**Kick-off: six-axis fibre laser welding robot on a floor track**

Cell builders who weld steel cabinets, frames and long housings want an arm that follows a seam around corners and then travels along the work. We'll supply a six-axis fibre laser welding robot on a floor track, complete with welding head and filler wire feed. Plan for 200 a year.

**Performance**
- Payload 50 kg at the tool flange; reach 2,039 mm from the first axis to the wrist centre.
- Track travel 1,500 mm at 1,000 mm/s.
- Axes 1 to 5 at 150°/s, axis 6 at 250°/s.
- Repeatability ±0.1 mm.

**Limits**
- Track and carriage, with everything that moves along the floor, within 3.6 × 1.4 m.
- Complete machine no more than 2,000 kg.
- If control is lost, the track and the three main axes must come to a mechanical end that withstands the drives' peak force.

**Connections**
- Tool flange to ISO 9409-1-100-6-M8.
- Laser fibre with a QBH plug. It is 10 mm thick, comes in one length, and must never be bent tighter than 200 mm.
- Filler wire of 1.0 mm on S200 spools.
- Three-phase 400 V, 32 A. Cooling water and shielding gas come from the cell.

**Surroundings**
The robot is anchored inside an interlocked cabin, with spatter and fume around it. It works two shifts, so nobody will grease the track by hand every day. Water must stay away from live terminals.

**Our shop**
We're a machine builder who buys in raw castings. Our mill faces about 1.6 m in one clamping, and its boring head stops at 100 mm.

---

**What the load asks of the shoulder**

I start with the arm stretched out level, because that position sizes almost everything. The shoulder sits 280 mm ahead of axis 1. A lower arm of 830 mm and a forearm 900 mm long, set 230 mm above the elbow, give 280 + 830 + √(900² + 230²) = 2,039 mm. The flange lies another 180 mm out.

With estimated link masses, the moment about the shoulder is (50 × 1.94 + 8 × 1.8 + 25 × 1.5 + 150 × 0.9 + 150 × 0.4) × 9.81 ≈ 3,400 N m. I weigh a spring or gas balancer against a larger drive. A 35 N m motor through a 165:1 cycloidal reducer gives 35 × 165 × 0.85 ≈ 4,900 N m. That holds the arm without help, so the balancer and its pivots go.

The elbow needs (50 × 1.11 + 8 × 1.0 + 25 × 0.7 + 150 × 0.07) × 9.81 ≈ 900 N m. An 18.6 N m motor at 159:1 gives 2,500. Axis 1 lifts no weight and only works against inertia. It gets the larger motor again, through a 76:24 gear pair and a hollow 38:1 reducer, for 3,500 N m. The gear pair moves the motor aside and leaves the middle free for cables.

The arm's six reducers come last in their trains, so play in gears and belts is divided by their ratios. Their own main bearings carry the links, helped at the bend by a ball bearing in the far cheek. At the elbow, twenty M12 screws of class 12.9 on a 145 mm circle carry the torque by friction: 20 × 55 kN × 0.15 × 0.0725 m ≈ 12,000 N m, against a peak of 6,200.

Turret, lower arm and elbow housing are hollow ductile iron castings. Aluminium of the same shape would bend more than twice as far, and with drives and payload on it the arm would swing longer after each corner. Sand casting suits 200 a year and lets me core out the gear rooms. It asks for draft, 4 mm of stock on machined faces, and core prints at both ends. Our boring head stops at 100 mm, so larger seats are milled with a little more play. On axes 2 and 3 the motor and reducer share one line, so I have those seats ground in one clamping.

**A slim wrist**

The wrist works beside the seam, so width matters. A 1 kW motor on the bend axis would stand 140 mm out from the fork's cheek. A belt under a cover stands 31 mm out. All three wrist motors therefore sit behind the elbow, and their motion goes forward through concentric shafts: a 40 mm roll tube, a 25 mm tube shaft for the bend, and a 12 mm inner shaft for the flange. Mitre gears and belts in the fork's cheeks turn the corners.

The reducers are rated at 265, 200 and 100 N m. A 50 kg load pulls with 490 N, so its centre may lie about 0.39 m from the bend axis, after the wrist's own weight, and 0.20 m from the flange axis.

Forearm, fork and bend body are A356 castings. The forearm tube is 118 mm across with a 9 mm wall. The payload 0.73 m beyond its root stresses it to about 5 MPa, so strength doesn't call for iron, and the elbow has less to carry.

The inner shaft turns at 3,333 rpm. Simply supported between its two bushes, 689 mm apart, it would whirl at about 3,050 rpm. It runs on past both bushes to a rigid coupling and a third bush, which hold its slope. I estimate 5,600 rpm, and that needs a test.

**Getting the fibre past the joints**

The fibre can't turn inside the arm: a 200 mm radius doesn't fit a lower arm some 125 mm thick. Only axis 1 is crossed inside. The fibre rises through the cable tube and twists over 2.8 m, or 64° a metre at the end of travel. Beyond that the lines run outside: the hoses through a swivelling ring on axis 2 and clamps on the arm, the fibre in a wide loop to the upper clamp. An arched conduit takes fibre, water and gas on to the head. Between cell and head, water and gas are coupled only in the open; they pass the base and the box on the elbow without a joint.

This costs motion. The elbow stops at 165° one way, before its hoses reach the lower arm. With the head fitted, the controller holds the bend between 15 and 75° downward, the flange within ±60°, and the roll within ±45°, or ±75° up to a bend of 45°.

The head's main pieces are milled or turned from 6061 and anodised. They hold a 100 mm collimating lens, a weaving unit, a 300 mm focus lens, and a cover glass in a drawer, since spatter makes that glass a wearing part. I estimate 15 kg.

**A track longer than the mill**

A ball screw is my first thought for the drive. A 40 mm screw of 40 mm lead would need 1,500 rpm, but with 2.3 m free, fixed at one end and supported at the nut, it whirls at about 1,300. A rack has no such limit. A 3.9 kW motor, a 10:1 gearbox and a 75 mm pinion push with 18.6 × 10 × 0.85 / 0.0375 ≈ 4,200 N; full speed takes 2,546 rpm. The gearbox stands on a slotted plate, and a screw sets the backlash to 0.05 mm.

Travel, a 1,330 mm carriage and two 105 mm buffers add up to 3,040 mm of track, nearly twice what the mill can face. I split it into two welded sections of 1,520 mm. Each has its rail and rack seats milled in one clamping; the two are then screwed together and dowelled. Square tube of 120 × 6 mm keeps the frame inside the mass limit.

Size 35 rails stand 540 mm apart, with four blocks under the base's corners and two under the drive. The shoulder's 12,000 N m peak puts 12,000 / 0.54 ≈ 22 kN on two blocks, each rated at 49.5 kN. Steel scrapers, a strip over the rail screws and folded covers keep spatter out. A dispenser greases the blocks and the rack.

**Ends of travel**

Axes 1 to 3 end on 50 mm steel pins in polyurethane sleeves. The worst is the shoulder, where the arm's weight can add to the drive: 12,000 + 3,400 N m at 250 mm is 62 kN. Even at the far end of the 60 mm sleeve that bends the pin to only about 300 MPa, which 42CrMo4 at 35 HRC carries easily. On axis 1 the pin pushes a sliding dog 55 mm either way, so the axis keeps its full ±180°.

**Building and servicing it**

The track is levelled and joined first, then the carriage is built and its backlash set. The turret is bolted to its reducer and the base on the bench. The fibre is drawn through the open base window before the connector plate closes it. Lower arm, elbow and the bench-built wrist follow, then the wrist motors, lines and head. Hood and cabinet have notches at the deck, so they lift off with everything plugged in. Every gear room has an inlet and an outlet for grease.

**Check against the brief**

- Payload: the drives hold it at full reach, within the offsets above; the tilting load on the wrist reducers' bearings is to be tested.
- Reach 2,039 mm and travel 1,500 mm: met.
- Track speed, and axes 1 and 3 to 5: the motors must turn at 2,546, 3,010, 3,975, 3,060 and 2,500 rpm. Axis 1 is met, as its motor reaches 4,500. For the others the data sheets must confirm the speed, or the ratio has to come down.
- Axis 6 at 250°/s: its motor's 3,333 rpm must be confirmed likewise, and the inner shaft's whirling is to be tested.
- Shoulder speed: 150°/s needs 4,125 rpm of 4,500, but sustained lifting of the full load at full stretch is limited by power to 7,300 × 0.85 / 3,400 ≈ 1.8 rad/s, or 105°/s. Missed there. Is 105°/s enough for the buyer in that one case? If not, the shoulder needs a motor that still gives 3,400 × 2.62 / 0.85 ≈ 10.5 kW at 4,125 rpm, with a margin until the links are weighed. It is heavier, wants a larger seat and hood, and its peak must be held to the 12,000 N m that the stops are reckoned for.
- Repeatability: to be tested.
- Footprint: met, at about 3.2 × 1.27 m over chain loop and feet.
- Mass: 1,680 kg by estimate, to be weighed.
- End stops: the pins carry the peak torque. On the track, 10,000 N at 155 mm above the upper screws bends the 20 mm end plate, counted as only 340 mm wide, to about 70 MPa, which steel carries. Impact on pins and buffers is to be tested. So is the track's gearbox: it is rated at 220 N m, and the drive's 10,000 N peak loads it with 375. That is 1.7 times its rating, so I need one that permits 375 / 0.85 ≈ 440 N m at peak, in case it loses less than the 15 % assumed.
- Flange, fibre plug and spool: met, with six M8 on a 100 mm circle, a 63 mm recess and an 8 mm dowel; a QBH socket; and a hub for 200 × 55 mm spools with a 50.5 mm bore.
- Fibre radius: laid for 200 mm or more; over the joints' motion, within the narrowed wrist ranges, it is to be tested.
- Water and live terminals: kept apart by seals, except at the camera and the cabinet. No joint lies in the base, but the hose passes below the connectors there. Their terminals are therefore potted on the bench, and the battery board, its plugs and the cells' poles are covered with neutral-cure silicone, which peels off when the cells are changed. In the box on the elbow the water tubes lie beside a sealed distributor. Under the head's cover, two water joints sit beside the fibre socket's 24 V contact, so that contact is sealed, and its leads and the weaving unit's are moulded in. The camera's 24 V plug has no such seal yet: its cover leaves a gap of about 9 mm along each side of the head body, just above the body's two water joints. It needs a camera with its lead moulded in. The cabinet's notches are open at the deck, and a hose coupling lies about 150 mm beside it, so they must be sealed round the lines. All these seals must still be checked against a leaking tube.
- Supply: about 5 kW on average by estimate, to be measured; 400 V and 32 A give 22 kVA. The motors are rated at 25.4 kW together, so the peak must be worked out and, if need be, capped by the controller.
- Two-shift life and greasing interval: to be tested.

Three more weak spots remain. The joint between the welding head and its bracket opens above about 144 N m, far below the bend drive's 500 N m peak, so a collision can shift the head; it needs a deeper bracket with larger screws, or a collision clutch. The turret's wall is only about 10 mm at the edge of the shoulder reducer's seat, so the foundry must get that place sound. The milled edges of turret and base need a file before painting.

The model below still has the 7.3 kW motor at the shoulder and the camera with its open plug. I won't release it for building until the buyer has answered, that plug and the cabinet's notches are closed off, the head's joint is mended, and data sheets confirm the motors' speeds and the track gearbox's peak torque.

design.py (build123d, millimetres) builds the pieces and their assembly, and ends with product, the parts list, where each made piece names the folder of its shop programs. Part 1 of 8:

FILE: design.py
"""Six-axis fibre laser welding robot, 50 kg and 2,039 mm, on a floor track of 1,500 mm."""

import functools
import math
from bisect import bisect
from itertools import accumulate
from typing import NamedTuple

from build123d import *


X, Y, Z = Vector(1, 0, 0), Vector(0, 1, 0), Vector(0, 0, 1)
FLIP = Rot(180, 0, 0)


def facing(origin, z_dir, x_dir):
    return Plane(origin, x_dir, z_dir).location


# ---------------------------------------------------------------- axes and pose
DECK_TOP = 280  # the base face above the floor
SHOULDER_OUT, SHOULDER_UP = 280, 650
ARM_LENGTH = 830
FOREARM_UP, FOREARM_LENGTH = 230, 900
FLANGE_OUT = 180
TRAVEL = 1500
HEADING, LEAN, ELBOW_ANGLE, BEND_ANGLE = 16, 5, 25, 38

FLOOR = Location()
BASE = Pos(0, 0, DECK_TOP)
TURRET = BASE * Rot(0, 0, HEADING - 90)  # from here on x is forward and y the robot's left
ARM = TURRET * Pos(SHOULDER_OUT, 0, SHOULDER_UP) * Rot(0, LEAN, 0)
ELBOW = ARM * Pos(0, 0, ARM_LENGTH) * Rot(0, ELBOW_ANGLE, 0)
FOREARM = ELBOW * Pos(FOREARM_LENGTH, 0, FOREARM_UP)  # origin at the wrist centre
WRIST = FOREARM * Rot(0, BEND_ANGLE, 0)

# ---------------------------------------------------------------- standard parts
PITCH = {3: 0.5, 4: 0.7, 5: 0.8, 6: 1, 8: 1.25, 10: 1.5, 12: 1.75, 16: 2, 20: 2.5}
TAP_DRILL = {3: 2.5, 4: 3.3, 5: 4.2, 6: 5, 8: 6.8, 10: 8.5, 12: 10.2, 16: 14, 20: 17.5}
CLEARANCE = {3: 3.4, 4: 4.5, 5: 5.5, 6: 6.6, 8: 9, 10: 11, 12: 13.5, 16: 17.5, 20: 22}
COUNTERBORE = {3: 6.5, 4: 8, 5: 10, 6: 11, 8: 15, 10: 18, 12: 20, 16: 26, 20: 33}
CAP_HEAD = {3: (5.5, 2.5), 4: (7, 3), 5: (8.5, 4), 6: (10, 5), 8: (13, 6), 10: (16, 8), 12: (18, 10), 16: (24, 14), 20: (30, 17)}  # across, key
BUTTON_HEAD = {4: (7.6, 2.2, 2.5), 5: (9.5, 2.75, 3), 6: (10.5, 3.3, 4), 8: (14, 4.4, 5)}  # across, high, key
KEY = {12: (4, 4, 2.5), 19: (6, 6, 3.5), 24: (8, 7, 4), 25: (6, 4, 2.5), 32: (10, 8, 5), 35: (10, 8, 5), 40: (6, 4, 2.5)}  # by shaft: wide, high, sunk; the tubes take low keys
KEY_LENGTH = 14
BEARINGS = {"6001": (12, 28, 8), "6301": (12, 37, 12), "6305": (25, 62, 17), "6805": (25, 37, 7), "6808": (40, 52, 7), "6813": (65, 85, 10)}
THRUST_BEARING = (12, 26, 4)  # needle cage AXK1226 between two washers AS1226
CORD, GROOVE_WIDE, GROOVE_DEEP = 3, 4, 2.3  # face O-rings, squeezed by 23 %; thinner cords have grooves to scale
LOCK_NUT = (7, 5, 4)  # M4 with nylon insert: across, high, thread. Screws are of class 12.9 at the reducers and the fork, else 8.8, and are set with threadlocker
PIN_D, PIN_LENGTH, PIN_HOLE = 6, 16, 10  # dowels of wrist and head. Each one's place lies in the joint, with z pointing out of the piece that grips it
DIAMOND_HEAD = {6: (0.03, 1), 16: (0.05, 2.5)}  # play, width of the lands. A dowel or spigot centres each joint; a diamond pin clocks it and takes up the scatter of their distance
LEAD_IN = 1  # chamfer on pilots, seats and shaft ends
STOCK = 4  # on faces of castings that are machined
DRAFT = 1.5
SLOPE = math.tan(math.radians(DRAFT))


def pilot_bore(d):
    """The boring head ends at 100 mm. Larger seats are milled, with a little more play, or ground where motor and reducer share an axis"""
    return d + (0.15 if d > 200 else 0.1 if d > 100 else 0)


class Screws(NamedTuple):
    """A set of like screws. Each place lies under a head, with z pointing away from the work; grip is what the screw clamps."""
    name: str
    d: int
    length: int
    grip: float
    places: list
    standard: str = "ISO4762"

    def at(self, place, name=None):
        return self._replace(name=name or self.name, places=[place * p for p in self.places])


def ring(place, circle, count, start=0.5):
    return [place * Rot(0, 0, 360 * (k + start) / count) * Pos(circle / 2, 0, 0) for k in range(count)]


def spots(z_dir, points):
    return [Plane(p, z_dir=z_dir).location for p in points]


class Motor(NamedTuple):
    """AC servo motor. The flange face is z = 0, the shaft points to +z and the sockets to +x."""
    square: int
    flange: int
    pilot: float
    circle: int
    screw: int
    screw_length: int
    shaft: int
    shaft_length: int
    stator: int
    brake: int
    encoder: int

    def screws(self, name, place):
        return Screws(name, self.screw, self.screw_length, self.flange, ring(place * Pos(0, 0, -self.flange) * FLIP, self.circle, 4))

    @property
    def length(self):
        return self.stator + self.brake + self.encoder

    @property
    def cord(self):
        return CORD if self.pilot > 100 else CORD / 2

    @property
    def ring_d(self):
        return round(self.pilot) + 4 * self.cord - 1


LARGE_MOTOR = Motor(180, 18, 114.3, 200, 12, 35, 35, 79, 160, 48, 32)  # 7.3 kW, 35 N m
MIDDLE_MOTOR = Motor(130, 12, 110, 145, 8, 25, 24, 55, 130, 42, 28)  # 3.9 kW, 18.6 N m
SMALL_MOTOR = Motor(80, 8, 70, 90, 5, 16, 19, 35, 88, 30, 22)  # 1 kW, 3.2 N m
MOTOR_PILOT = 6


class Reducer(NamedTuple):
    """Two-stage cycloidal reducer with its own main bearings. The output face is z = 0; the input side is +z."""
    flange_d: int
    body_d: int
    output_d: int
    spigot_d: int
    hub_d: int
    length: int
    flange_from: int
    flange_to: int
    ratio: int
    case: Screws
    output: Screws


def reducer(sizes, ratio, case, output):
    """case: circle, count, thread, length; output: the same, and the wall that its screws clamp."""
    flange_from, flange_to = sizes[-2:]
    return Reducer(*sizes, ratio, Screws("", *case[2:], flange_to - flange_from, ring(Pos(0, 0, flange_from) * FLIP, *case[:2])),
                   Screws("", *output[2:], ring(Pos(0, 0, -output[4]) * FLIP, *output[:2])))


SPIGOT = 5
REDUCER_1 = reducer((370, 326, 280, 140, 136, 145, 100, 125), 38, (349, 12, 12, 45), (220, 9, 16, 50, 28))
REDUCER_2 = reducer((325, 284, 240, 120, 70, 135, 75, 98), 165, (305, 16, 12, 45), (190, 12, 16, 50, 28))
REDUCER_3 = reducer((280, 236, 190, 90, 54, 110, 60, 80), 159, (259, 16, 10, 35), (145, 20, 12, 45, 26))
REDUCER_4 = Reducer(192, 160, 146, 80, 60, 62, 38, 50, 50, Screws("", 6, 25, 12, ring(Pos(0, 0, 38) * FLIP, 177, 12)),
                    Screws("", 6, 70, 55, ring(Pos(0, 0, 55), 118, 10, 0)))  # screwed on from the input side
REDUCER_5 = Reducer(132, 110, 96, 40, 30, 34, 24, 32, 100, Screws("", 5, 20, 8, ring(Pos(0, 0, 32), 121, 10)),
                    Screws("", 6, 40, 27, ring(Pos(0, 0, 27), 66, 8)))  # screwed on from the input side
REDUCER_6 = reducer((122, 100, 88, 28, 24, 48, 22, 30), 80, (111, 8, 5, 20), (47, 6, 6, 16, 7))
OUTPUT_5_PINS, OUTPUT_6_PINS = ring(FLIP, 66, 1, 0), ring(FLIP, 47, 1, 0)  # a diamond pin in each ring of output screws, whose clamping carries the torque
END_CAP_D, END_CAP_T = 19, 6  # an anvil backs reducer 6's hub through the carrier while the input bearing is pressed on; the cap then shuts the bore

# ---------------------------------------------------------------- track
TRACK_FROM, SECTION = -1190, 1520  # two sections of 1,520 x 760, each welded and then milled as one
TRACK_LENGTH = 2 * SECTION
TRACK_MIDDLE = TRACK_FROM + SECTION
SECTIONS = [TRACK_FROM + SECTION / 2, TRACK_MIDDLE + SECTION / 2]
FOOT_SPAN, FOOT_WIDTH, FOOT_FROM, FOOT_TO, FOOT_T = 940, 200, -600, 670, 20
FEET = [x + s * FOOT_SPAN / 2 for x in SECTIONS for s in (-1, 1)]
ANCHOR_Y, ANCHOR_D, ANCHOR_X, NUT_HIGH = (FOOT_FROM + 40, FOOT_TO - 40), 22, 25, 14.8
RAIL_Y, BEAM, BEAM_WALL, TIE = 270, 120, 6, 100
CLEAT_WIDE, CLEAT_T, JOINT_PLATE_T, JOINT_PLATE_HALF = 50, 25, 20, 345
BEAM_LENGTH = SECTION - 2 * JOINT_PLATE_T
FOOT_CLEATS = [Rot(0, 0, a) * Pos(0, RAIL_Y + (BEAM + CLEAT_WIDE) / 2, FOOT_T) for a in (0, 180)]
# Each foot is levelled and anchored at its tips and close beside each beam, and is then grouted over its whole underside.
FOOT_STATIONS = [*FOOT_CLEATS, *[Pos(0, y, FOOT_T) for y in ANCHOR_Y]]
BAR_Z, BAR_T, BAR_WIDTH, RACK_BAR_WIDTH = FOOT_T + BEAM, 19, 60, 100
RAIL_Z = BAR_Z + BAR_T
RAIL_WIDTH, RAIL_HEIGHT, RAIL_WAIST, RAIL_PITCH = 34, 29, 25, 80  # profile rail, size 35
BLOCK_TOP, BLOCK_WIDTH, BLOCK_LENGTH, BLOCK_STEEL, BLOCK_HOLES = 55, 70, 112, 80, 50
RAIL_STRIP = (24, 0.5)  # a steel strip in a dovetail covers the rail's screws, so that the blocks' scrapers wipe a closed face
RACK_MODULE, RACK_TEETH, RACK_SQUARE, RACK_HOLE_PITCH, TRACK_PINION_TEETH = 3, 200, 29, 190, 25
RACK_PITCH_Y = -205
RACK_BACK = RACK_PITCH_Y + RACK_MODULE - RACK_SQUARE
DATUM_HIGH, DATUM_SIDES = 4, (RAIL_WIDTH / 2, RAIL_Y + RACK_BACK)  # front rail and rack lie against this rib; the carriage aligns the rear rail
COVER_TOP, COVER_T, COVER_Y, COVER_SLOT, COVER_FOOT = 222, 2, 384, 312, 420
MIDDLE_COVER_FROM, MIDDLE_COVER_TO, MIDDLE_COVER_LIP = -122, 228, 22
TROUGH_FROM, TROUGH_TO, TROUGH_HIGH = 425, 605, 110
TROUGH_SCREW_Y = (TROUGH_FROM + 10, TROUGH_TO - 10)  # beside the chain's way
END_PLATE_T, BUFFER_D, BUFFER_Z = 20, 80, 265

BAR_RAIL_SCREWS = Screws("", 8, 30, 17, spots(Z, [(p.position.X, 0, RAIL_Z + 17) for p in GridLocations(RAIL_PITCH, 1, SECTION // RAIL_PITCH, 1)]))
ONE_RAIL_SCREWS = BAR_RAIL_SCREWS._replace(places=[Pos(s * SECTION / 2, 0, 0) * p for s in (-1, 1) for p in BAR_RAIL_SCREWS.places])
RAILS = [Pos(TRACK_MIDDLE, s * RAIL_Y, 0) for s in (-1, 1)]
RAIL_SCREWS = ONE_RAIL_SCREWS._replace(name="Rail screw", places=[r * p for r in RAILS for p in ONE_RAIL_SCREWS.places])
RACK_HOLE_Y = RACK_PITCH_Y - 16
BAR_RACK_SCREWS = Screws("", 8, 30, 18, spots(Z, [(p.position.X, RAIL_Y + RACK_HOLE_Y, RAIL_Z + 18) for p in GridLocations(RACK_HOLE_PITCH, 1, SECTION // RACK_HOLE_PITCH, 1)]))
RACK_SCREWS = BAR_RACK_SCREWS._replace(name="Rack screw", places=[Pos(x, -RAIL_Y, 0) * p for x in SECTIONS for p in BAR_RACK_SCREWS.places][2:12])
FOOT_COVER_SCREWS = Screws("Side cover screw", 6, 12, COVER_T, spots(Z, [(0, s * (COVER_FOOT - 13), FOOT_T + COVER_T) for s in (-1, 1)]), "ISO7380")
FOOT_TROUGH_SCREWS = Screws("Trough screw", 6, 12, COVER_T, spots(Z, [(0, y, FOOT_T + COVER_T) for y in TROUGH_SCREW_Y]), "ISO7380")
FOOT_JACK_SCREWS = Screws("Levelling screw", 16, 70, 70 - FOOT_T, [p * Pos(-ANCHOR_X, 0, 70 - FOOT_T) for p in FOOT_STATIONS], "ISO4017")
ONE_CLEAT_SCREWS = Screws("Foot screw", 12, 40, CLEAT_T, [Pos(0, 0, CLEAT_T) * p for p in GridLocations(150, 1, 2, 1)])
FOOT_CLEAT_SCREWS = ONE_CLEAT_SCREWS._replace(places=[c * p for c in FOOT_CLEATS for p in ONE_CLEAT_SCREWS.places])
CHAIN_FOOT_X, CHAIN_FOOT_SIZE, CHAIN_FOOT_PITCH = -60, (84, 17, 3), 30  # the angles of the chain's fixed end: long, wide and thick
FOOT_CHAIN_SCREWS = Screws("Chain end screw", 6, 16, COVER_T + CHAIN_FOOT_SIZE[2],
                           spots(Z, [(CHAIN_FOOT_X + s * CHAIN_FOOT_PITCH / 2, y, FOOT_T + COVER_T + CHAIN_FOOT_SIZE[2]) for s in (-1, 1) for y in TROUGH_SCREW_Y]), "ISO7380")
POST_LENGTH = COVER_TOP - COVER_T - FOOT_T - TIE
TIE_POST_SCREWS = Screws("Middle cover screw", 6, 110, POST_LENGTH + COVER_T, spots(Z, [(0, y, COVER_TOP) for y in (-85, 165)]))


def on_feet(screws, feet=FEET):
    return screws._replace(places=[Pos(x, 0, 0) * p for x in feet for p in screws.places])


SECTION_FEET = [-FOOT_SPAN / 2, FOOT_SPAN / 2]
SIDE_COVER_SCREWS, TROUGH_SCREWS, JACK_SCREWS, POST_SCREWS, CLEAT_SCREWS = map(on_feet, (FOOT_COVER_SCREWS, FOOT_TROUGH_SCREWS, FOOT_JACK_SCREWS, TIE_POST_SCREWS, FOOT_CLEAT_SCREWS))
CHAIN_END_SCREWS = on_feet(FOOT_CHAIN_SCREWS, FEET[1:2])
TRACK_ENDS = [Pos(TRACK_FROM, 0, 0) * Rot(0, 0, 180), Pos(TRACK_FROM + TRACK_LENGTH, 0, 0)]
# The sections' seats are brought into line on the levelling screws. Their plates are then shimmed, screwed up, and reamed together for the dowels.
ONE_JOINT_SCREWS = Screws("Joint screw", 16, 60, 2 * JOINT_PLATE_T, spots(X, [(JOINT_PLATE_T, y, FOOT_T + BEAM / 2 + z) for y in (-170, 170) for z in (-30, 30)]))
JOINT_DOWELS = spots(X, [(0, y, FOOT_T + BEAM / 2) for y in (-110, 110)])
TRACK_JOINTS = [TRACK_ENDS[0], Pos(TRACK_MIDDLE, 0, 0), TRACK_ENDS[1]]
JOINT_SCREWS = ONE_JOINT_SCREWS._replace(places=[j * p for j in TRACK_JOINTS for p in ONE_JOINT_SCREWS.places])
BUFFER_SCREW = Screws("Buffer screw", 12, 35, END_PLATE_T, spots(X, [(END_PLATE_T, 0, BUFFER_Z)]))
BUFFER_SCREWS = [BUFFER_SCREW.at(end, name) for end, name in zip(TRACK_ENDS, ("Left buffer screw", "Right buffer screw"))]
LUG_T, LUG_REACH, LUG_HIGH = 1, 11, 12
TRACK_EARTH_SCREW = Screws("Track earth screw", 5, 8, LUG_T, [facing((END_PLATE_T + LUG_T, 350, 70), X, Y)])

# ---------------------------------------------------------------- carriage
DECK_FROM, DECK_TO, DECK_HALF, DECK_T = -1000, 330, 400, 24
DECK_UNDER = DECK_TOP - DECK_T
BUFFER_LENGTH = (TRACK_LENGTH - TRAVEL - DECK_TO + DECK_FROM) / 2
TRAVEL_FROM = TRACK_FROM + BUFFER_LENGTH - DECK_FROM
BLOCK_X = (-880, -265, 265)  # four blocks under the base's corners, and two under the drive
BLOCKS = [Pos(x, s * RAIL_Y, RAIL_Z) for x in BLOCK_X for s in (-1, 1)]
LANE_WIDE, LANE_DEEP = 90, 1  # the risers' seats, faced along the deck's underside
BLOCK_NIPPLE, SCRAPER_T = Pos(-BLOCK_LENGTH / 2 - 10, 0, BLOCK_TOP), 1.5
RISER_T, RISER_LENGTH = DECK_UNDER + LANE_DEEP - RAIL_Z - BLOCK_TOP, 100
ONE_BLOCK_SCREWS = Screws("Block screw", 8, 65, 55, [Pos(0, 0, BLOCK_TOP + 55) * p for p in GridLocations(BLOCK_HOLES, BLOCK_HOLES, 2, 2)])
BLOCK_SCREWS = ONE_BLOCK_SCREWS._replace(places=[b * p for b in BLOCKS for p in ONE_BLOCK_SCREWS.places])
# The gearbox stands on a slotted plate. A screw pushes it toward the rack until a dial gauge shows 0.05 of backlash at the tightest tooth; the plate is then clamped
MESH_SET, GEARBOX_PLATE_SIZE, GEARBOX_PLATE_T, GEARBOX_PLATE_R, GEARBOX_SLOT, GEARBOX_HOLE, WASHER = 0.08, 230, 20, 12, 4, 116, (13, 24, 2.5)
GEARBOX_X, GEARBOX_Y = -700, RACK_PITCH_Y + RACK_MODULE * TRACK_PINION_TEETH / 2 - MESH_SET
GEARBOX_FLANGE, GEARBOX_HIGH, GEARBOX_PILOT, GEARBOX_NOSE, GEARBOX_SHAFT, GEARBOX_RATIO = 186, 140, 110, 70, 32, 10
GEARBOX_PLATE = Pos(GEARBOX_X, GEARBOX_Y, DECK_TOP)
GEARBOX = GEARBOX_PLATE * Pos(0, 0, GEARBOX_PLATE_T)
GEARBOX_PLATE_SCREWS = Screws("Gearbox plate screw", 12, 45, GEARBOX_PLATE_T + WASHER[2], [Pos(0, 0, GEARBOX_PLATE_T + WASHER[2]) * p for p in GridLocations(180, 180, 2, 2)])
SETTING_BLOCK_SIZE, SETTING_GAP = (70, 20, 25), 10
SETTING_BLOCK = GEARBOX_PLATE * Pos(0, (GEARBOX_PLATE_SIZE + SETTING_BLOCK_SIZE[1]) / 2 + SETTING_GAP, 0)
SETTING_BLOCK_SCREWS = Screws("Setting block screw", 8, 40, SETTING_BLOCK_SIZE[2], spots(Z, [(s * 23, 0, SETTING_BLOCK_SIZE[2]) for s in (-1, 1)]))
SETTING_SCREW = Screws("Setting screw", 10, 45, 45 - SETTING_GAP - SETTING_BLOCK_SIZE[1], [facing((0, 45 - SETTING_GAP - SETTING_BLOCK_SIZE[1] / 2, 12), Y, X)], "ISO4017")
GEARBOX_SCREWS = Screws("Gearbox screw", 10, 30, 14, ring(Pos(0, 0, 14), 165, 4, 0))
TRACK_MOTOR = facing((0, 0, GEARBOX_HIGH), -Z, Y)
TRACK_MOTOR_SCREWS = MIDDLE_MOTOR.screws("Track motor screw", TRACK_MOTOR)
TRACK_PINION = facing((GEARBOX_X, GEARBOX_Y, RAIL_Z + 47), -Z, -Y)
HOOD_T, HOOD_FROM, HOOD_TO, HOOD_FOOT = 2, -330, 150, 28
HOOD_SIDE = [(-965, DECK_TOP), (-965, 715), (-577, 715), (-445, 575), (-356, 575), (-356, DECK_TOP)]
CABINET_FROM, CABINET_TO = 220, 390
CABINET_SIDE = [(-965, DECK_TOP), (-965, 745), (-455, 745), (-455, DECK_TOP)]


def foot_screws(name, side, y0, y1, inset):
    feet = side[0][0] - HOOD_FOOT + 11, side[-1][0] + HOOD_FOOT - 11
    return Screws(name, 6, 12, HOOD_T, spots(Z, [(x, y, DECK_TOP + HOOD_T) for x in feet for y in (y0 + inset, y1 - inset)]), "ISO7380")


HOOD_SCREWS = foot_screws("Drive hood screw", HOOD_SIDE, HOOD_FROM, HOOD_TO, 40)
CABINET_SCREWS = foot_screws("Cabinet screw", CABINET_SIDE, CABINET_FROM, CABINET_TO, 17)
APRON_T, APRON_BOTTOM, APRON_TO = 3, 178, -115
APRON_SCREWS = Screws("Apron screw", 6, 12, APRON_T, spots(-Y, [(x, -DECK_HALF - APRON_T, DECK_TOP - DECK_T / 2) for x in (-960, -690, -420, -150)]), "ISO7380")
OILER_SIZE, OILER_T = (350, 140, 55), 2
OILER = facing((95, -DECK_HALF, DECK_TOP - OILER_SIZE[1] / 2), -Y, X)
OILER_SCREWS = Screws("Oiler cover screw", 6, 12, OILER_T, spots(Z, [(s * (OILER_SIZE[0] / 2 + 15), OILER_SIZE[1] / 2 - DECK_T / 2, OILER_T) for s in (-1, 1)]), "ISO7380")
PUMP_SIZE = (200, 100, 42)
PUMP_SCREWS = Screws("Grease pump screw", 6, 16, 4, spots(Z, [(s * (PUMP_SIZE[0] / 2 + 12), OILER_SIZE[1] / 2 - DECK_T / 2, 4) for s in (-1, 1)]))
GREASE_Z = DECK_UNDER - 8
PUMP_OUTLETS = [facing((OILER.position.X + 25 * k, 10 - DECK_HALF, GREASE_Z), Y, X) for k in range(-3, 4)]
FELT_TEETH, FELT_WIDE, FELT_BORE = 18, 20, 12
FELT_PINION = facing((GEARBOX_X + 14 * math.pi * RACK_MODULE, RACK_PITCH_Y + RACK_MODULE * FELT_TEETH / 2, RAIL_Z + 26), -Z, -Y)
FELT_STUD = Screws("", 10, 14, 0, [FELT_PINION * Pos(0, 0, FELT_PINION.position.Z - DECK_UNDER)])
FELT_INLET = facing((FELT_PINION.position.X + 16, FELT_PINION.position.Y, GREASE_Z), X, Z)
GROMMET_HOLE, GROMMET_BORE = 40, 33
# The lines lie on the deck and pass under hood and cabinet by notches, so both covers lift off while all is plugged in
NOTCH_X, NOTCH_WIDE, NOTCH_HIGH, NOTCH_R, TRIM_T, TRIM_LIP = -680, 100, 34, 8, 2, 6
NOTCHES = [facing((NOTCH_X, y, DECK_TOP), -Y, X) for y in (HOOD_TO + HOOD_T / 2, CABINET_FROM - HOOD_T / 2, CABINET_TO + HOOD_T / 2)]
CABINET_OUTLET = facing((CABINET_SIDE[-1][0], (CABINET_FROM + CABINET_TO) / 2, DECK_TOP), X, Y)
CHAIN_X, CHAIN_Y, CHAIN_WIDE, CHAIN_HIGH, CHAIN_BAND, CHAIN_LINKS = -985, (TROUGH_FROM + TROUGH_TO) / 2, 138, 40, 6, (14, 12, 2)  # links in the trough, the loop and on top
CHAIN_LOW, CHAIN_TOP = FOOT_T + COVER_T + CHAIN_HIGH / 2, 560
CHAIN_R = (CHAIN_TOP - CHAIN_LOW) / 2
CHAIN_PITCH = math.pi * CHAIN_R / CHAIN_LINKS[1]
CHAIN_MOUTH = CHAIN_X + CHAIN_LINKS[0] * CHAIN_PITCH
CHAIN_FEET = [Pos(FEET[1] + CHAIN_FOOT_X, CHAIN_Y, FOOT_T + COVER_T) * Rot(0, 0, a) for a in (0, 180)]
SHELF_X, SHELF_WIDE, SHELF_T, CHAIN_END_T = CHAIN_X + 74, 120, 6, 8
SHELF_TOP = CHAIN_TOP - CHAIN_HIGH / 2 - CHAIN_END_T
SHELVES = [FLOOR, Pos(390, 0, 0)]  # one bracket takes the chain, and one the hose and the fibre that go on into the base
ONE_SHELF_SCREWS = Screws("Chain bracket screw", 8, 20, SHELF_T, spots(Y, [(SHELF_X + x, DECK_HALF + SHELF_T, DECK_TOP - DECK_T / 2) for x in (-42, 0, 42)]))
SHELF_SCREWS = ONE_SHELF_SCREWS._replace(places=[s * p for s in SHELVES for p in ONE_SHELF_SCREWS.places])
LINE_CLAMP_SIZE, LINE_CLAMP_BORES = (30, 80, 22.5), ((-8, 32), (20, 10))  # one half; across and bore, for the hose coupling and the fibre
ONE_LINE_CLAMP_SCREWS = Screws("", 6, 50, 2 * LINE_CLAMP_SIZE[2], spots(Z, [(0, s * 32, 2 * LINE_CLAMP_SIZE[2]) for s in (-1, 1)]))
SHELF_CLAMP, COUPLING_HALF = Pos(SHELF_X, 544, SHELF_TOP), 34
CHAIN_SCREWS = Screws("Chain screw", 6, 14, SHELF_T, spots(-Z, [(SHELF_X + x, CHAIN_Y + y, SHELF_TOP - SHELF_T) for x in (-30, 30) for y in (-45, 45)]))

# ---------------------------------------------------------------- base and axis 1
BASE_HALF, BASE_FOOT, BASE_HIGH = 320, 36, 285
BASE_BODY = [(BASE_FOOT - 6, 560, 170), (70, 520, 175), (150, 490, 195), (215, 456, 212), (BASE_HIGH, 426, 210)]  # height, across, corner radius
BASE_RIB = [(170, 20), (170, 240), (290, 222), (372, 180), (415, 70), (418, 20)]
BASE_RIB_T, LIFT_HOLE, LIFT_AT = 40, 25, (335, 135)
BASE_SEAT = 130
DRAIN_D, BASE_DRAINS = 6.6, ring(Pos(0, 0, BASE_SEAT + STOCK), 350, 6)  # for the machining fixture, then drains
BASE_WEB = BASE_SEAT - REDUCER_1.output.grip
TUNNEL_HALF, TUNNEL_HIGH, TUNNEL_END, TUNNEL_WALL = 125, 175, 330, 16
# Each main axis has stops: hardened pins in elastomer sleeves, which bear the drives' peak torque. Axis 1's pushes a dog to either end of its slot, which leaves it a whole turn.
STOP_PIN_D, STOP_SUNK, STOP_HEAD, STOP_SLEEVE_D, STOP_SLEEVE_LENGTH, STOP_BOSS_D, STOP_PRESS = 50, 70, (60, 5), 70, 60, 86, 0.05
STOP_HOLLOW_D, STOP_1_ROOM = 38, 14
STOP_1_OUT, STOP_PAD, STOP_BLOCK_SIZE, DOG_D, DOG_HIGH, DOG_COLLAR = 278, 185, (220, 72, 52), 40, 102, (52, 10)
STOP_BLOCK, DOG_TRAVEL = Pos(0, STOP_1_OUT, STOP_PAD), (STOP_SLEEVE_D + DOG_D) / 2
STOP_BLOCK_SCREWS = Screws("Stop block screw", 16, 60, 35, [Pos(0, 0, 35) * p for p in GridLocations(186, 38, 2, 2)])
# Each axis stands at zero when a gauge with two pins enters one hole on each side of its joint; the track, when deck and left buffer touch.
ZERO_D, ZERO_DEEP = 6, 12
BASE_ZEROS = [facing((220, 0, 265), X, Z)]
WINDOW_WIDE, WINDOW_HIGH, WINDOW_Z = 180, 100, 95
SILL_X, SILL_WIDE, SILL_HIGH, SILL_T = -53, 70, 25, 14.5  # the window's sill is open here, under the connector plate; a rubber block shuts it round hose and fibre
SILL_LINES = (-76, 16), (-28, 12)  # where and how wide: the hose is gripped, and the fibre is free to turn
# The grease of axis 1 is changed from below: it passes the base's web and the reducer's carrier, and leaves by the plugs in the turret's deck. The neck above these stays an air cushion
GREASE_PORT, GREASE_PORT_THREAD, GREASE_WELL_D, GREASE_WELL_X, CARRIER_PORT_X = facing((253, 0, 114), X, Z), (18, 1.5, 18), 12, 62, 100  # thread: across, pitch, deep
BASE_SCREWS = Screws("Base screw", 20, 55, BASE_FOOT - 2, spots(Z, [(s * a, t * b, BASE_FOOT - 2) for a, b in ((290, 190), (190, 290)) for s in (-1, 1) for t in (-1, 1)]))
BASE_DOWELS, BASE_DOWEL_D, BASE_DOWEL_LENGTH = [(-298, 0), (298, 0)], 16, 40
AXIS_1 = Pos(0, 0, BASE_SEAT)
CASE_1_SCREWS, OUTPUT_1_SCREWS = REDUCER_1.case.at(AXIS_1, "Turret case screw"), REDUCER_1.output.at(AXIS_1, "Turret output screw")
CABLE_TUBE_D, CABLE_TUBE_WALL, CABLE_TUBE_TO, PRESS = 80, 5.5, 370, 0.09
PLATE_SIZE, PLATE_T = (220, 140), 5
PLATE = facing((0, TUNNEL_END, WINDOW_Z), Y, -X)  # x to the right from behind, y up
PLATE_SCREWS = Screws("Connector plate screw", 5, 12, PLATE_T, [Pos(0, 0, PLATE_T) * p for p in GridLocations(101, 122, 3, 2)])
SOCKETS, SOCKET_D, SOCKET_FLANGE = [Pos(x, 22, PLATE_T) for x in (-56, 0, 56)], 36, 48
ONE_SOCKET_SCREWS = Screws("Socket screw", 3, 8, 3, [Pos(0, 0, 3) * p for p in GridLocations(38, 38, 2, 2)])
SOCKET_SCREWS = ONE_SOCKET_SCREWS._replace(places=[s * p for s in SOCKETS for p in ONE_SOCKET_SCREWS.places])
BOARD_SIZE, BOARD_T, BOARD_HOLES, BOARD_SPACER = (84, 40), 1.6, (75, 31), 8
BOARD = Pos(-44, -26, -BOARD_SPACER) * FLIP
CELL_PLUGS, ENCODER_PLUGS, PLUG_PITCH = [(-27, 6), (-27, -8)], [(26, 6), (26, -8)], 2.5  # JST XH, at pin 1
BOARD_SCREWS = Screws("Board screw", 3, 14, BOARD_T + BOARD_SPACER, [Pos(0, 0, BOARD_T) * p for p in GridLocations(*BOARD_HOLES, 2, 2)])
BATTERY, BATTERY_SIZE = Pos(44, -26, 0) * FLIP, (58, 36, 20)
BATTERY_SCREWS = Screws("Battery screw", 3, 6, 3, spots(Z, [(s * 35, 0, 3) for s in (-1, 1)]))
EARTH_SCREW = Screws("Earth screw", 5, 6, LUG_T, [facing((28, 38, -LUG_T), -Z, -Y)])

# ---------------------------------------------------------------- turret
TURRET_FOOT = BASE_SEAT + REDUCER_1.flange_to
TURRET_DECK = 365
TURRET_DISC = [(188, TURRET_FOOT - STOCK), (188, 290), (228, 296), (236, 304), (236, 330), (226, 342), (150, 354)]
TURRET_PAD = [(-258, 0), (-250, 104), (-60, 104), (110, 80), (110, -100), (-40, -110), (-95, -205), (-215, -205), (-250, -104)]  # it runs into the neck's back at full width
TURRET_PAD_UNDER, TURRET_PAD_TOP, NECK_ROOT_R = 322, TURRET_DECK + 8, 5
TURRET_ROWS = [(312, 70, 225, -130, 110, 2.6, 0), (345, 60, 280, -180, 130, 2.8, 0), (385, 62, 345, -160, 70, 3, 0), (430, 72, 400, -100, 30, 3.5, 0), (480, 82, 436, -70, 26, 5, 0),
               (560, 86, 466, -68, 26, 6, 0), (630, 85, 475, -68, 26, 6, 0), (845, 85, 475, -68, 26, 6, 0)]  # height, back, front, right, left
SHOULDER_RING = 195
GEAR_ROOM = [(159, TURRET_FOOT - 50), (159, 300), (168, 309), (210, 312), (216, 318), (216, 322), (210, 328), (150, 334), (50, 338), (44, 344), (44, TURRET_DECK + 50)]
NECK_ROOM_ROWS = [(318, 100, 215, -115, 80, 2.6, -5), (350, 92, 255, -140, 92, 2.6, -5), (385, 84, 314, -128, 46, 3, -10), (430, 92, 374, -80, 4, 3.5, -20), (480, 101, 414, -46, 0, 4.5, -22),
                  (560, 104, 446, -52, 0, 5, -22)]
PINION_ROOMS = (84, 72), (40, 81)  # across and deep, for the pinion and for the shaft's end
FIXTURE_HOLES = [Rot(0, 0, a) * Pos(224, 0, 344) for a in (45, 110, 135, -65)]  # for the machining fixture
TURRET_LUG, TURRET_LUG_Z = 72, 322  # the flats on which it is machined
STOP_1 = Pos(STOP_1_OUT, 0, 310) * FLIP
STOP_FACE, STOP_2_OUT, STOP_2_ANGLES, STOP_ROOM = 100, 250, (-133.3, 174.9), 66  # the lower arm's flanks meet these two stops, and those of axis 3
TURRET_RANGE, SHOULDER_RANGE, ELBOW_RANGE = (-180, 180), (-90, 135), (-165, 80)
TURRET_ZEROS = [facing((0, TURRET_DISC[3][0] + 3, TURRET_LUG_Z), Y, Z), facing((SHOULDER_OUT + SHOULDER_RING, -35, SHOULDER_UP), X, Z)]
TURRET_MODULE, CENTRE_TEETH, TURRET_PINION_TEETH = 3, 76, 24
TURRET_CENTRES = TURRET_MODULE * (CENTRE_TEETH + TURRET_PINION_TEETH) / 2
CENTRE_GEAR_Z, CENTRE_GEAR_WIDE, CENTRE_GEAR_BORE = 296, 26, 100
CENTRE_GEAR_SCREWS = Screws("Centre gear screw", 8, 40, CENTRE_GEAR_WIDE, ring(Pos(0, 0, CENTRE_GEAR_WIDE), 120, 6))
TURRET_MOTOR = facing((-TURRET_CENTRES, 0, TURRET_DECK), -Z, -X)
TURRET_MOTOR_SCREWS = LARGE_MOTOR.screws("Turret motor screw", TURRET_MOTOR)
TURRET_ROTOR = TURRET_MOTOR * Rot(0, 0, 180 / TURRET_PINION_TEETH)
TURRET_PINION = TURRET_ROTOR * Pos(0, 0, 21)
TUBE_SEAL_D, TUBE_SEAL_T, TUBE_SEAL_Z, TUBE_LEAD_IN = 100, 10, 349, (2.4, 7)  # the lead-in is that of DIN 3760
SHOULDER_FACE, SHOULDER_PAD = -160, 20  # the reducer's output face and the motor's seat
AXIS_2 = facing((0, SHOULDER_FACE, 0), Y, Z)
SHOULDER = Pos(SHOULDER_OUT, 0, SHOULDER_UP)
STOPS_2 = [SHOULDER * Rot(0, a, 0) * facing((0, -STOP_FACE, STOP_2_OUT), -Y, X) for a in STOP_2_ANGLES]
CASE_2_SCREWS, OUTPUT_2_SCREWS = REDUCER_2.case.at(SHOULDER * AXIS_2, "Shoulder case screw"), REDUCER_2.output.at(AXIS_2, "Shoulder output screw")
SHOULDER_MOTOR = SHOULDER * facing((0, SHOULDER_PAD, 0), -Y, -Z)
SHOULDER_MOTOR_SCREWS = LARGE_MOTOR.screws("Shoulder motor screw", SHOULDER_MOTOR)
MOTOR_HOOD_HALF = 108
MOTOR_HOOD_SIDE = [(SHOULDER_PAD, 755), (268, 755), (268, 490), (205, 428), (SHOULDER_PAD, 470)]
MOTOR_HOOD_EAR = (30, 490, 550)  # wide, from and to
MOTOR_HOOD_SCREWS = Screws("Motor hood screw", 6, 12, HOOD_T, spots(Y, [(SHOULDER_OUT + s * x, SHOULDER_PAD + HOOD_T, z) for s in (-1, 1) for x, z in ((60, MOTOR_HOOD_SIDE[0][1] + 18), (MOTOR_HOOD_HALF + 19, 525))]), "ISO7380")
MOTOR_HOOD_FRONT, MOTOR_HOOD_BACK = Pos(SHOULDER_OUT + MOTOR_HOOD_HALF, 0, 0), Pos(SHOULDER_OUT - MOTOR_HOOD_HALF - HOOD_T, 0, 0)
MOTOR_HOOD_HOLE = facing((SHOULDER_OUT - MOTOR_HOOD_HALF - HOOD_T / 2, 190, 490), -X, Z)
POST_T, POST_X, POST_Y, POST_TOP, POST_WIDE = 6, -240, -250, 612, 110
POST_SCREWS_TURRET = Screws("Hose post screw", 10, 25, POST_T, spots(Z, [(x, y, TURRET_DECK + POST_T) for x, y in ((-200, -125), (-115, -125), (-190, -180), (-120, -180))]))
PLUG_BOX = facing((POST_X, POST_Y + POST_T / 2, 465), Y, X)
PLUG_BOX_SIZE, GLAND = (100, 130, 70), 18
SUPPLY_GLANDS = [facing((PLUG_BOX_SIZE[0] / 2, -38, 35), X, Y), *[Pos(0, y, PLUG_BOX_SIZE[2]) for y in (-40, 20)]]
MOTOR_GLANDS = [facing((-PLUG_BOX_SIZE[0] / 2, y, 35), -X, Y) for y in (-42, -14, 14, 42)]
HOSE_GLANDS = [facing((PLUG_BOX_SIZE[0] / 2, y, 35), X, Y) for y in (38, 0)]
PLUG_BOX_SCREWS = Screws("Plug box screw", 6, 16, POST_T, [Pos(0, 0, -POST_T) * FLIP * p for p in GridLocations(70, 100, 2, 2)])
POST_CLAMP = facing((POST_X, POST_Y - POST_T / 2, 460), -Y, X)  # water and gas are coupled here, in the open
FIBRE_D, FIBRE_R, FIBRE_RISE, FIBRE_KNEE = 10, 200, 20, 440  # it leaves the cable tube by its least radius, toward the right and rising
FIBRE_BRACKET_T, FIBRE_BRACKET_Y, FIBRE_HOLE, FIBRE_BORE = 3, -172, 26, 16
FIBRE_EYE = facing((0, FIBRE_BRACKET_Y, FIBRE_KNEE - FIBRE_BRACKET_Y * math.tan(math.radians(FIBRE_RISE))), -Y, X)
FIBRE_BRACKET_SCREWS = Screws("Fibre bracket screw", 6, 12, FIBRE_BRACKET_T, spots(Z, [(-82, y, TURRET_DECK + FIBRE_BRACKET_T) for y in (-118, -148)]), "ISO7380")

# ---------------------------------------------------------------- lower arm
ARM_PARTING = -155
HUB_R, ARM_HEAD_R = 188, 134
ARM_ROWS = [(-HUB_R, -HUB_R, HUB_R, -64, 54, (5, 3.4), 0), (40, -184, 184, -64, 54, (5, 3.4), 0), (150, -146, 140, -64, 54, (4.5, 3.2), 0), (260, -108, 98, -62, 53, (4, 3), 0), (420, -84, 74, -57, 51, (3.6, 3), 0),
            (590, -76, 66, -53, 50, (3.6, 3), 0), (700, -94, 90, -52, 50, (4.5, 3), 0), (790, -129, 129, -52, 50, (6, 3.4), 0), (ARM_LENGTH + ARM_HEAD_R, -ARM_HEAD_R, ARM_HEAD_R, -52, 50, (6, 3.4), 0)]  # height, back, front, outer, inner
ARM_ROOM_ROWS = [(90, -148, 144, -46, 38, 4, 0), (150, -128, 122, -46, 38, 3.6, 0), (260, -90, 80, -46, 37, 3, 0), (420, -68, 58, -42, 36, 3, 0), (590, -61, 51, -38, 35, 3, 0), (700, -78, 74, -37, 35, 3.6, 0), (770, -104, 104, -37, 35, 4, 0)]
ARM_SIDE = -224  # the machined face under caps and cover
ARM_WINDOWS, ARM_WINDOW_D = (270, 560), 50
ARM_VENTS = [facing((x, ARM_PARTING + 56, z), Y, X) for z in ARM_WINDOWS for x in (-12, 12)]  # for the machining fixture, then vents
ARM_PAD_FROM, ARM_PAD_TO, ARM_PAD_WIDE = 190, 700, 92
ELBOW_FACE = -150
AXIS_3 = facing((0, ELBOW_FACE, 0), Y, Z)
ARM_HEAD = Pos(0, 0, ARM_LENGTH)
CASE_3_SCREWS, OUTPUT_3_SCREWS = REDUCER_3.case.at(AXIS_3, "Elbow case screw"), REDUCER_3.output.at(ARM_HEAD * AXIS_3, "Elbow output screw")
ARM_ZEROS = [facing((HUB_R + 1, -135, 0), X, Z), facing((-ARM_HEAD_R - 1, -165, ARM_LENGTH), -X, Z)]
CAP_T, SHOULDER_CAP_D, ELBOW_CAP_D, ARM_COVER_T = 6, 270, 216, 8
ARM_COVER_FACE = ARM_SIDE - ARM_COVER_T
SHOULDER_CAP_SCREWS = Screws("Shoulder cap screw", 6, 16, CAP_T, ring(facing((0, ARM_SIDE - CAP_T, 0), -Y, Z), SHOULDER_CAP_D - 20, 8), "ISO7380")
ELBOW_CAP_SCREWS = Screws("Elbow cap screw", 6, 16, CAP_T, ring(facing((0, ARM_SIDE - CAP_T, ARM_LENGTH), -Y, Z), ELBOW_CAP_D - 20, 8), "ISO7380")
ARM_COVER_SCREWS = Screws("Arm cover screw", 6, 16, ARM_COVER_T, spots(-Y, [(x, ARM_COVER_FACE, z) for x, z in ((0, 210), (-28, 480), (28, 480), (-28, 610), (28, 610), (0, 680))]), "ISO7380")
SPOOL_X, SPOOL_Y, SPOOL_Z, SPOOL_BRACKET_T, SPOOL_BRACKET_WIDE = -160, -326, 362, 5, 80
SPOOL_D, SPOOL_WIDE, SPOOL_BORE = 200, 55, 50.5  # EN ISO 544 spool S200
SPOOL = facing((SPOOL_X, SPOOL_Y, SPOOL_Z), -Y, X)
SPOOL_BRACKET_SCREWS = Screws("Spool bracket screw", 8, 25, ARM_COVER_T + SPOOL_BRACKET_T, spots(-Y, [(x, ARM_COVER_FACE - SPOOL_BRACKET_T, SPOOL_Z + z) for x in (-26, 26) for z in (-28, 28)]), "ISO7380")
SPOOL_SCREW = Screws("Spool hub screw", 10, 25, SPOOL_BRACKET_T, [Pos(0, 0, -SPOOL_BRACKET_T) * FLIP])
CLAMP_SIZE, CLAMP_HOLES = (30, 124, 73), ((22, 52, 32), (-22, 52, 32), (0, 78, 22), (30, 82, 10))  # across, up, bore; they hold the hoses outside the hose post's plane
CLAMP_SCREWS = Screws("Hose clamp screw", 6, 80, CLAMP_SIZE[2], spots(Z, [(0, s * 52, CLAMP_SIZE[2]) for s in (-1, 1)]))
ARM_CLAMPS = [facing((x, ARM_COVER_FACE, z), -Y, Z) for x, z in ((-62, 440), (-115, 640))]
ARM_CLAMP_SCREWS = CLAMP_SCREWS._replace(places=[c * p for c in ARM_CLAMPS for p in CLAMP_SCREWS.places])
GUIDE_FOOT, GUIDE_BORE, GUIDE_WIDE, GUIDE_HIGH, GUIDE_TURN = facing((0, ARM_SIDE - CAP_T, 0), -Y, Z), 78, 30, 60, -30  # the hoses slide through a ring that swivels on axis 2
GUIDE_RING = GUIDE_FOOT * Rot(0, 0, GUIDE_TURN)
GUIDE_FOOT_SCREWS = Screws("Hose guide screw", 6, 12, 6, ring(Pos(0, 0, 6), 116, 4), "ISO7380")

# ---------------------------------------------------------------- elbow
ELBOW_BACK, ELBOW_TOP, ROLL_FACE = -125, 360, 350
ELBOW_NOSE = ROLL_FACE - REDUCER_4.flange_to
ELBOW_ROWS = [(ELBOW_BACK - 6, 94, 324, -98, 98, 5), (-85, 96, 328, -97, 97, 5), (-20, 120, 354, -95, 95, 4.5), (40, 134, 367, -93, 93, 4.2), (185, 135, 367, -92, 92, 4),
              (255, 130, 338, -97, 97, 2.4), (ELBOW_NOSE + 6, 130, 330, -98, 98, 2)]  # along, bottom, top, right, left
ELBOW_ROOM_ROWS = [(ELBOW_BACK - 50, 114, 304, -80, 80, 5), (-98, 114, 304, -80, 80, 5), (-45, 152, 320, -78, 78, 4), (30, 158, 338, -78, 78, 3.5), (185, 156, 338, -78, 78, 3.5),
                   (255, 156, 306, -75, 75, 2), (ELBOW_NOSE + 55, 156, 304, -75, 75, 2)]
ELBOW_BARREL_R, ELBOW_PAD, ELBOW_WEB = 154, 15, -12
ELBOW_FLAT = -149  # on which it stands while its nose is bored
BULKHEAD, BULKHEAD_T, BULKHEAD_BORE = facing((200, 0, FOREARM_UP), X, Z), 14, 90
FIXTURE_CIRCLE = 122
BULKHEAD_DRAINS = ring(BULKHEAD, FIXTURE_CIRCLE, 4)  # for the machining fixture, then drains
GEAR_WALL, GEAR_WALL_T, GEAR_WALL_BORE, GEAR_SEAL, GASKET_T = facing((-86, 0, FOREARM_UP), -X, Z), 16, 66, (60, 75, 8), 0.5  # they shut in the roll gears' grease
GEAR_SEAL_DEEP = GEAR_SEAL[2] + 2
WALL_PLUGS = [(p, GEAR_WALL_T + 4) for p in ring(GEAR_WALL, FIXTURE_CIRCLE, 4)]  # the fixture's screws pass here too, and plugs then close the holes
STOP_3_OUT, STOP_3_ANGLES = 200, (-156.9, -115.7)  # hoses and plugs cross the lower arm's plane only between these two stops, where it never comes
STOPS_3 = [Rot(0, a, 0) * facing((0, -STOP_FACE, -STOP_3_OUT), -Y, X) for a in STOP_3_ANGLES]
STOP_3_WEB_HIGH, STOP_3_RIB_D = 60, 56  # two lower bosses blend the front stop's into the barrel and the housing
STOP_3_WEB = Rot(0, STOP_3_ANGLES[1], 0) * facing((0, -STOP_3_WEB_HIGH, 35 - STOP_3_OUT), -Y, X)
STOP_3_RIB = facing((STOPS_3[1].position.X, -STOP_3_WEB_HIGH, 134), -Y, X)
ELBOW_ZEROS = [facing((ELBOW_FLAT - 6, -35, 0), -X, Z), facing((ELBOW_NOSE - 10, 0, 333), Z, X)]
BARREL_HOLES = [facing((0, 13, 0), Y, Z) * Rot(0, 0, a) * Pos(132, 0, 0) for a in (90, 180, 270)]  # for the machining fixture
ELBOW_MOTOR = facing((0, ELBOW_PAD, 0), -Y, X)
ELBOW_MOTOR_SCREWS = MIDDLE_MOTOR.screws("Elbow motor screw", ELBOW_MOTOR)
TO_ELBOW = Pos(FOREARM_LENGTH, 0, FOREARM_UP)

AXIS_4 = facing((ROLL_FACE - FOREARM_LENGTH, 0, 0), -X, Z)
CASE_4_SCREWS, OUTPUT_4_SCREWS = REDUCER_4.case.at(TO_ELBOW * AXIS_4, "Roll case screw"), REDUCER_4.output.at(AXIS_4, "Roll output screw")


def behind(x, angle=0, out=0):
    """A place at the elbow's back: z forward, x pointing away from the forearm's line at this angle from straight down."""
    way = Vector(0, math.sin(math.radians(angle)), -math.cos(math.radians(angle)))
    return facing(Vector(x, 0, FOREARM_UP) + way * out, X, way)


ROLL_MODULE, ROLL_TEETH, ROLL_PINION_TEETH, ROLL_ANGLE = 2, 66, 27, -30
ROLL_CENTRES = ROLL_MODULE * (ROLL_TEETH + ROLL_PINION_TEETH) / 2
BEND_MOTOR_ANGLE, BEND_MOTOR_CENTRES, BEND_MOTOR_SHIFT = 24, 95, 0.75  # the motor is pushed outward in its wide seat to tension the belt
GEAR_PLATE_T, GEAR_PLATE_SIZE, GEAR_PLATE_Z, GEAR_PLATE_R = 20, (198, 236), 207, 44
GEAR_PLATE_BACK = ELBOW_BACK - GEAR_PLATE_T
SHAFT_WAY, RING_RELIEF = 33, (46, 8)
GEAR_PLATE_SEAT, GASKET_WINDOW = ELBOW_BACK + GASKET_T, (160, 190, 40)
GEAR_PLATE_SCREWS = Screws("Gear plate screw", 6, 25, 13, spots(-X, [(GEAR_PLATE_SEAT - 13, y, z) for y, z in ((-88, 205), (88, 205), (-87, 265), (87, 265), (-35, 313), (35, 313), (0, 104), (87, 150))]))
GEAR_PLATE_PINS = spots(-X, [(GEAR_PLATE_SEAT, y, z) for y, z in ((-60, 310), (60, 107))])
BRIDGE_WEB, BEND_MOTOR_X, FLANGE_MOTOR_X, BRIDGE_GAP, BRIDGE_STEP = -172, -184, -223, 96, 188
BRIDGE_OUTLINE = [(-69, 192), (-2, 192), (-2, 103), (79, 103), (79, 272), (-69, 272)]
ROLL_MOTOR = facing(behind(GEAR_PLATE_BACK, ROLL_ANGLE, ROLL_CENTRES).position, X, Z)
BEND_MOTOR = facing(behind(BEND_MOTOR_X, BEND_MOTOR_ANGLE, BEND_MOTOR_CENTRES).position, X, Z)
FLANGE_MOTOR = facing(behind(FLANGE_MOTOR_X).position, X, Z)
ROLL_MOTOR_SCREWS, BEND_MOTOR_SCREWS, FLANGE_MOTOR_SCREWS = (SMALL_MOTOR.screws(n + " motor screw", p) for n, p in (("Roll", ROLL_MOTOR), ("Bend", BEND_MOTOR), ("Flange", FLANGE_MOTOR)))
BRIDGE_SCREWS = Screws("Bridge screw", 6, 90, GEAR_PLATE_BACK - FLANGE_MOTOR_X, spots(-X, [(FLANGE_MOTOR_X, s * 58, FOREARM_UP + z) for s in (-1, 1) for z in (-22, 22)]))
ROLL_ROTOR, BEND_ROTOR = behind(GEAR_PLATE_BACK, ROLL_ANGLE, ROLL_CENTRES), behind(BEND_MOTOR_X, BEND_MOTOR_ANGLE, BEND_MOTOR_CENTRES)
ROLL_PINION, ROLL_GEAR = ROLL_ROTOR * Pos(0, 0, 8), behind(ELBOW_BACK + 50, ROLL_ANGLE) * FLIP
ROLL_TUBE_D, ROLL_TUBE_WALL, ROLL_TUBE_FROM, ROLL_TUBE_TO = 40, 6, ELBOW_BACK - 7, ROLL_FACE - 35
ROLL_TUBE = behind(ROLL_TUBE_FROM, ROLL_ANGLE)
ROLL_RING_CORD, ROLL_RING_GROOVE = 4, (5.5, 5, 3.2)  # where, wide and deep: an O-ring in the roll gear's bore, deeper than the keyway, shuts the way under the seal
REAR_COVER_WALL, REAR_COVER_END, STANDOFF_LENGTH = 5, -378, 150
REAR_COVER_ROWS = [(REAR_COVER_END, 104, 288, -88, 88, 3.4), (-330, 94, 296, -93, 93, 3.8), (-240, 91, 311, -96, 96, 4.6), (GEAR_PLATE_BACK + STOCK, 88, 326, -99, 99, 5.5)]
STANDOFFS = Screws("Cover standoff", 6, 10, 0, spots(-X, [(FLANGE_MOTOR_X, s * 58, FOREARM_UP) for s in (-1, 1)]))
SPOT_FACE_D, SPOT_FACE_DEEP = 13, 1.5  # under the heads of the cover's screws
REAR_COVER_GRIP = REAR_COVER_WALL - SPOT_FACE_DEEP
REAR_COVER_SCREWS = Screws("Rear cover screw", 6, 12, REAR_COVER_GRIP, [p * Pos(0, 0, STANDOFF_LENGTH + REAR_COVER_GRIP) for p in STANDOFFS.places], "ISO7380")
ENTRY_SIZE, ENTRY_BORE = (28, 28, 16), 20  # it sits in a notch of the rim and stays on the leads when the cover comes off
COVER_ENTRY = Pos(GEAR_PLATE_BACK - ENTRY_SIZE[0] / 2, 40, 320)
TOP_PLATE_T, TOP_PLATE_FRONT, TOP_PLATE_RIGHT, TOP_PLATE_LEFT, TOP_PLATE_KNEE, TOP_PLATE_TAIL, TOP_PLATE_LEG = 6, 240, -98, 180, -182, 130, 200
FEEDER_TILT, FEEDER_SIZE = 23, (250, 100, 155)
FEEDER = Pos(TOP_PLATE_KNEE, TOP_PLATE_RIGHT + FEEDER_SIZE[1] / 2, ELBOW_TOP + TOP_PLATE_T / 2) * Rot(0, -FEEDER_TILT, 0) * Pos(-40, 0, TOP_PLATE_T / 2)
FEEDER_SCREWS = Screws("Feeder screw", 6, 12, TOP_PLATE_T, spots(-Z, [(x, y, -TOP_PLATE_T) for x in (-70, 0) for y in (-30, 30)]), "ISO7380")
HOSE_BOX_SIZE, HOSE_BOX_T = (120, 124, 68), 2.5
HOSE_BOX = Pos(112, -24, ELBOW_TOP + TOP_PLATE_T)
TOP_SCREWS = Screws("Top plate screw", 8, 20, TOP_PLATE_T, spots(Z, [(x, y, ELBOW_TOP + TOP_PLATE_T) for x in (14, 150) for y in (-26, 22)]))
HOSE_BOX_SCREWS = Screws("Hose box screw", 6, 8, HOSE_BOX_T, spots(Z, [(s * (HOSE_BOX_SIZE[0] / 2 + 15), y, HOSE_BOX_T) for s in (-1, 1) for y in (-38, 38)]), "ISO7380")
HOSE_BOX_HOLE = facing((HOSE_BOX_SIZE[0] / 2, -24, 35), X, Z)
DISTRIBUTOR_SIZE, DISTRIBUTOR_X, PLUG_D = (40, 96, 52), -24, 36
DISTRIBUTOR_PLUGS = [facing((DISTRIBUTOR_X, s * (HOSE_BOX_SIZE[1] / 2 + 12), 32), Y * s, X) for s in (-1, 1)]  # they stand out through notches, and the box lifts off them
DISTRIBUTOR_SCREWS = Screws("Distributor screw", 4, 8, 4, spots(Z, [(3, s * 38, 4) for s in (-1, 1)]))
CONDUIT_D, FITTING_BORE, FITTING_FLANGE, FITTING_HIGH = 42, 44, 68, 125
FITTING_HOLE, FITTING_NECK = 50, 4  # the fitting's neck lines the sheet's cut edge
ELBOW_FITTING = HOSE_BOX * Pos(0, 0, HOSE_BOX_SIZE[2] + HOSE_BOX_T / 2)
FITTING_SCREWS = Screws("", 4, 14, 6, [Pos(0, 0, 6) * p for p in GridLocations(54, 54, 2, 2)])
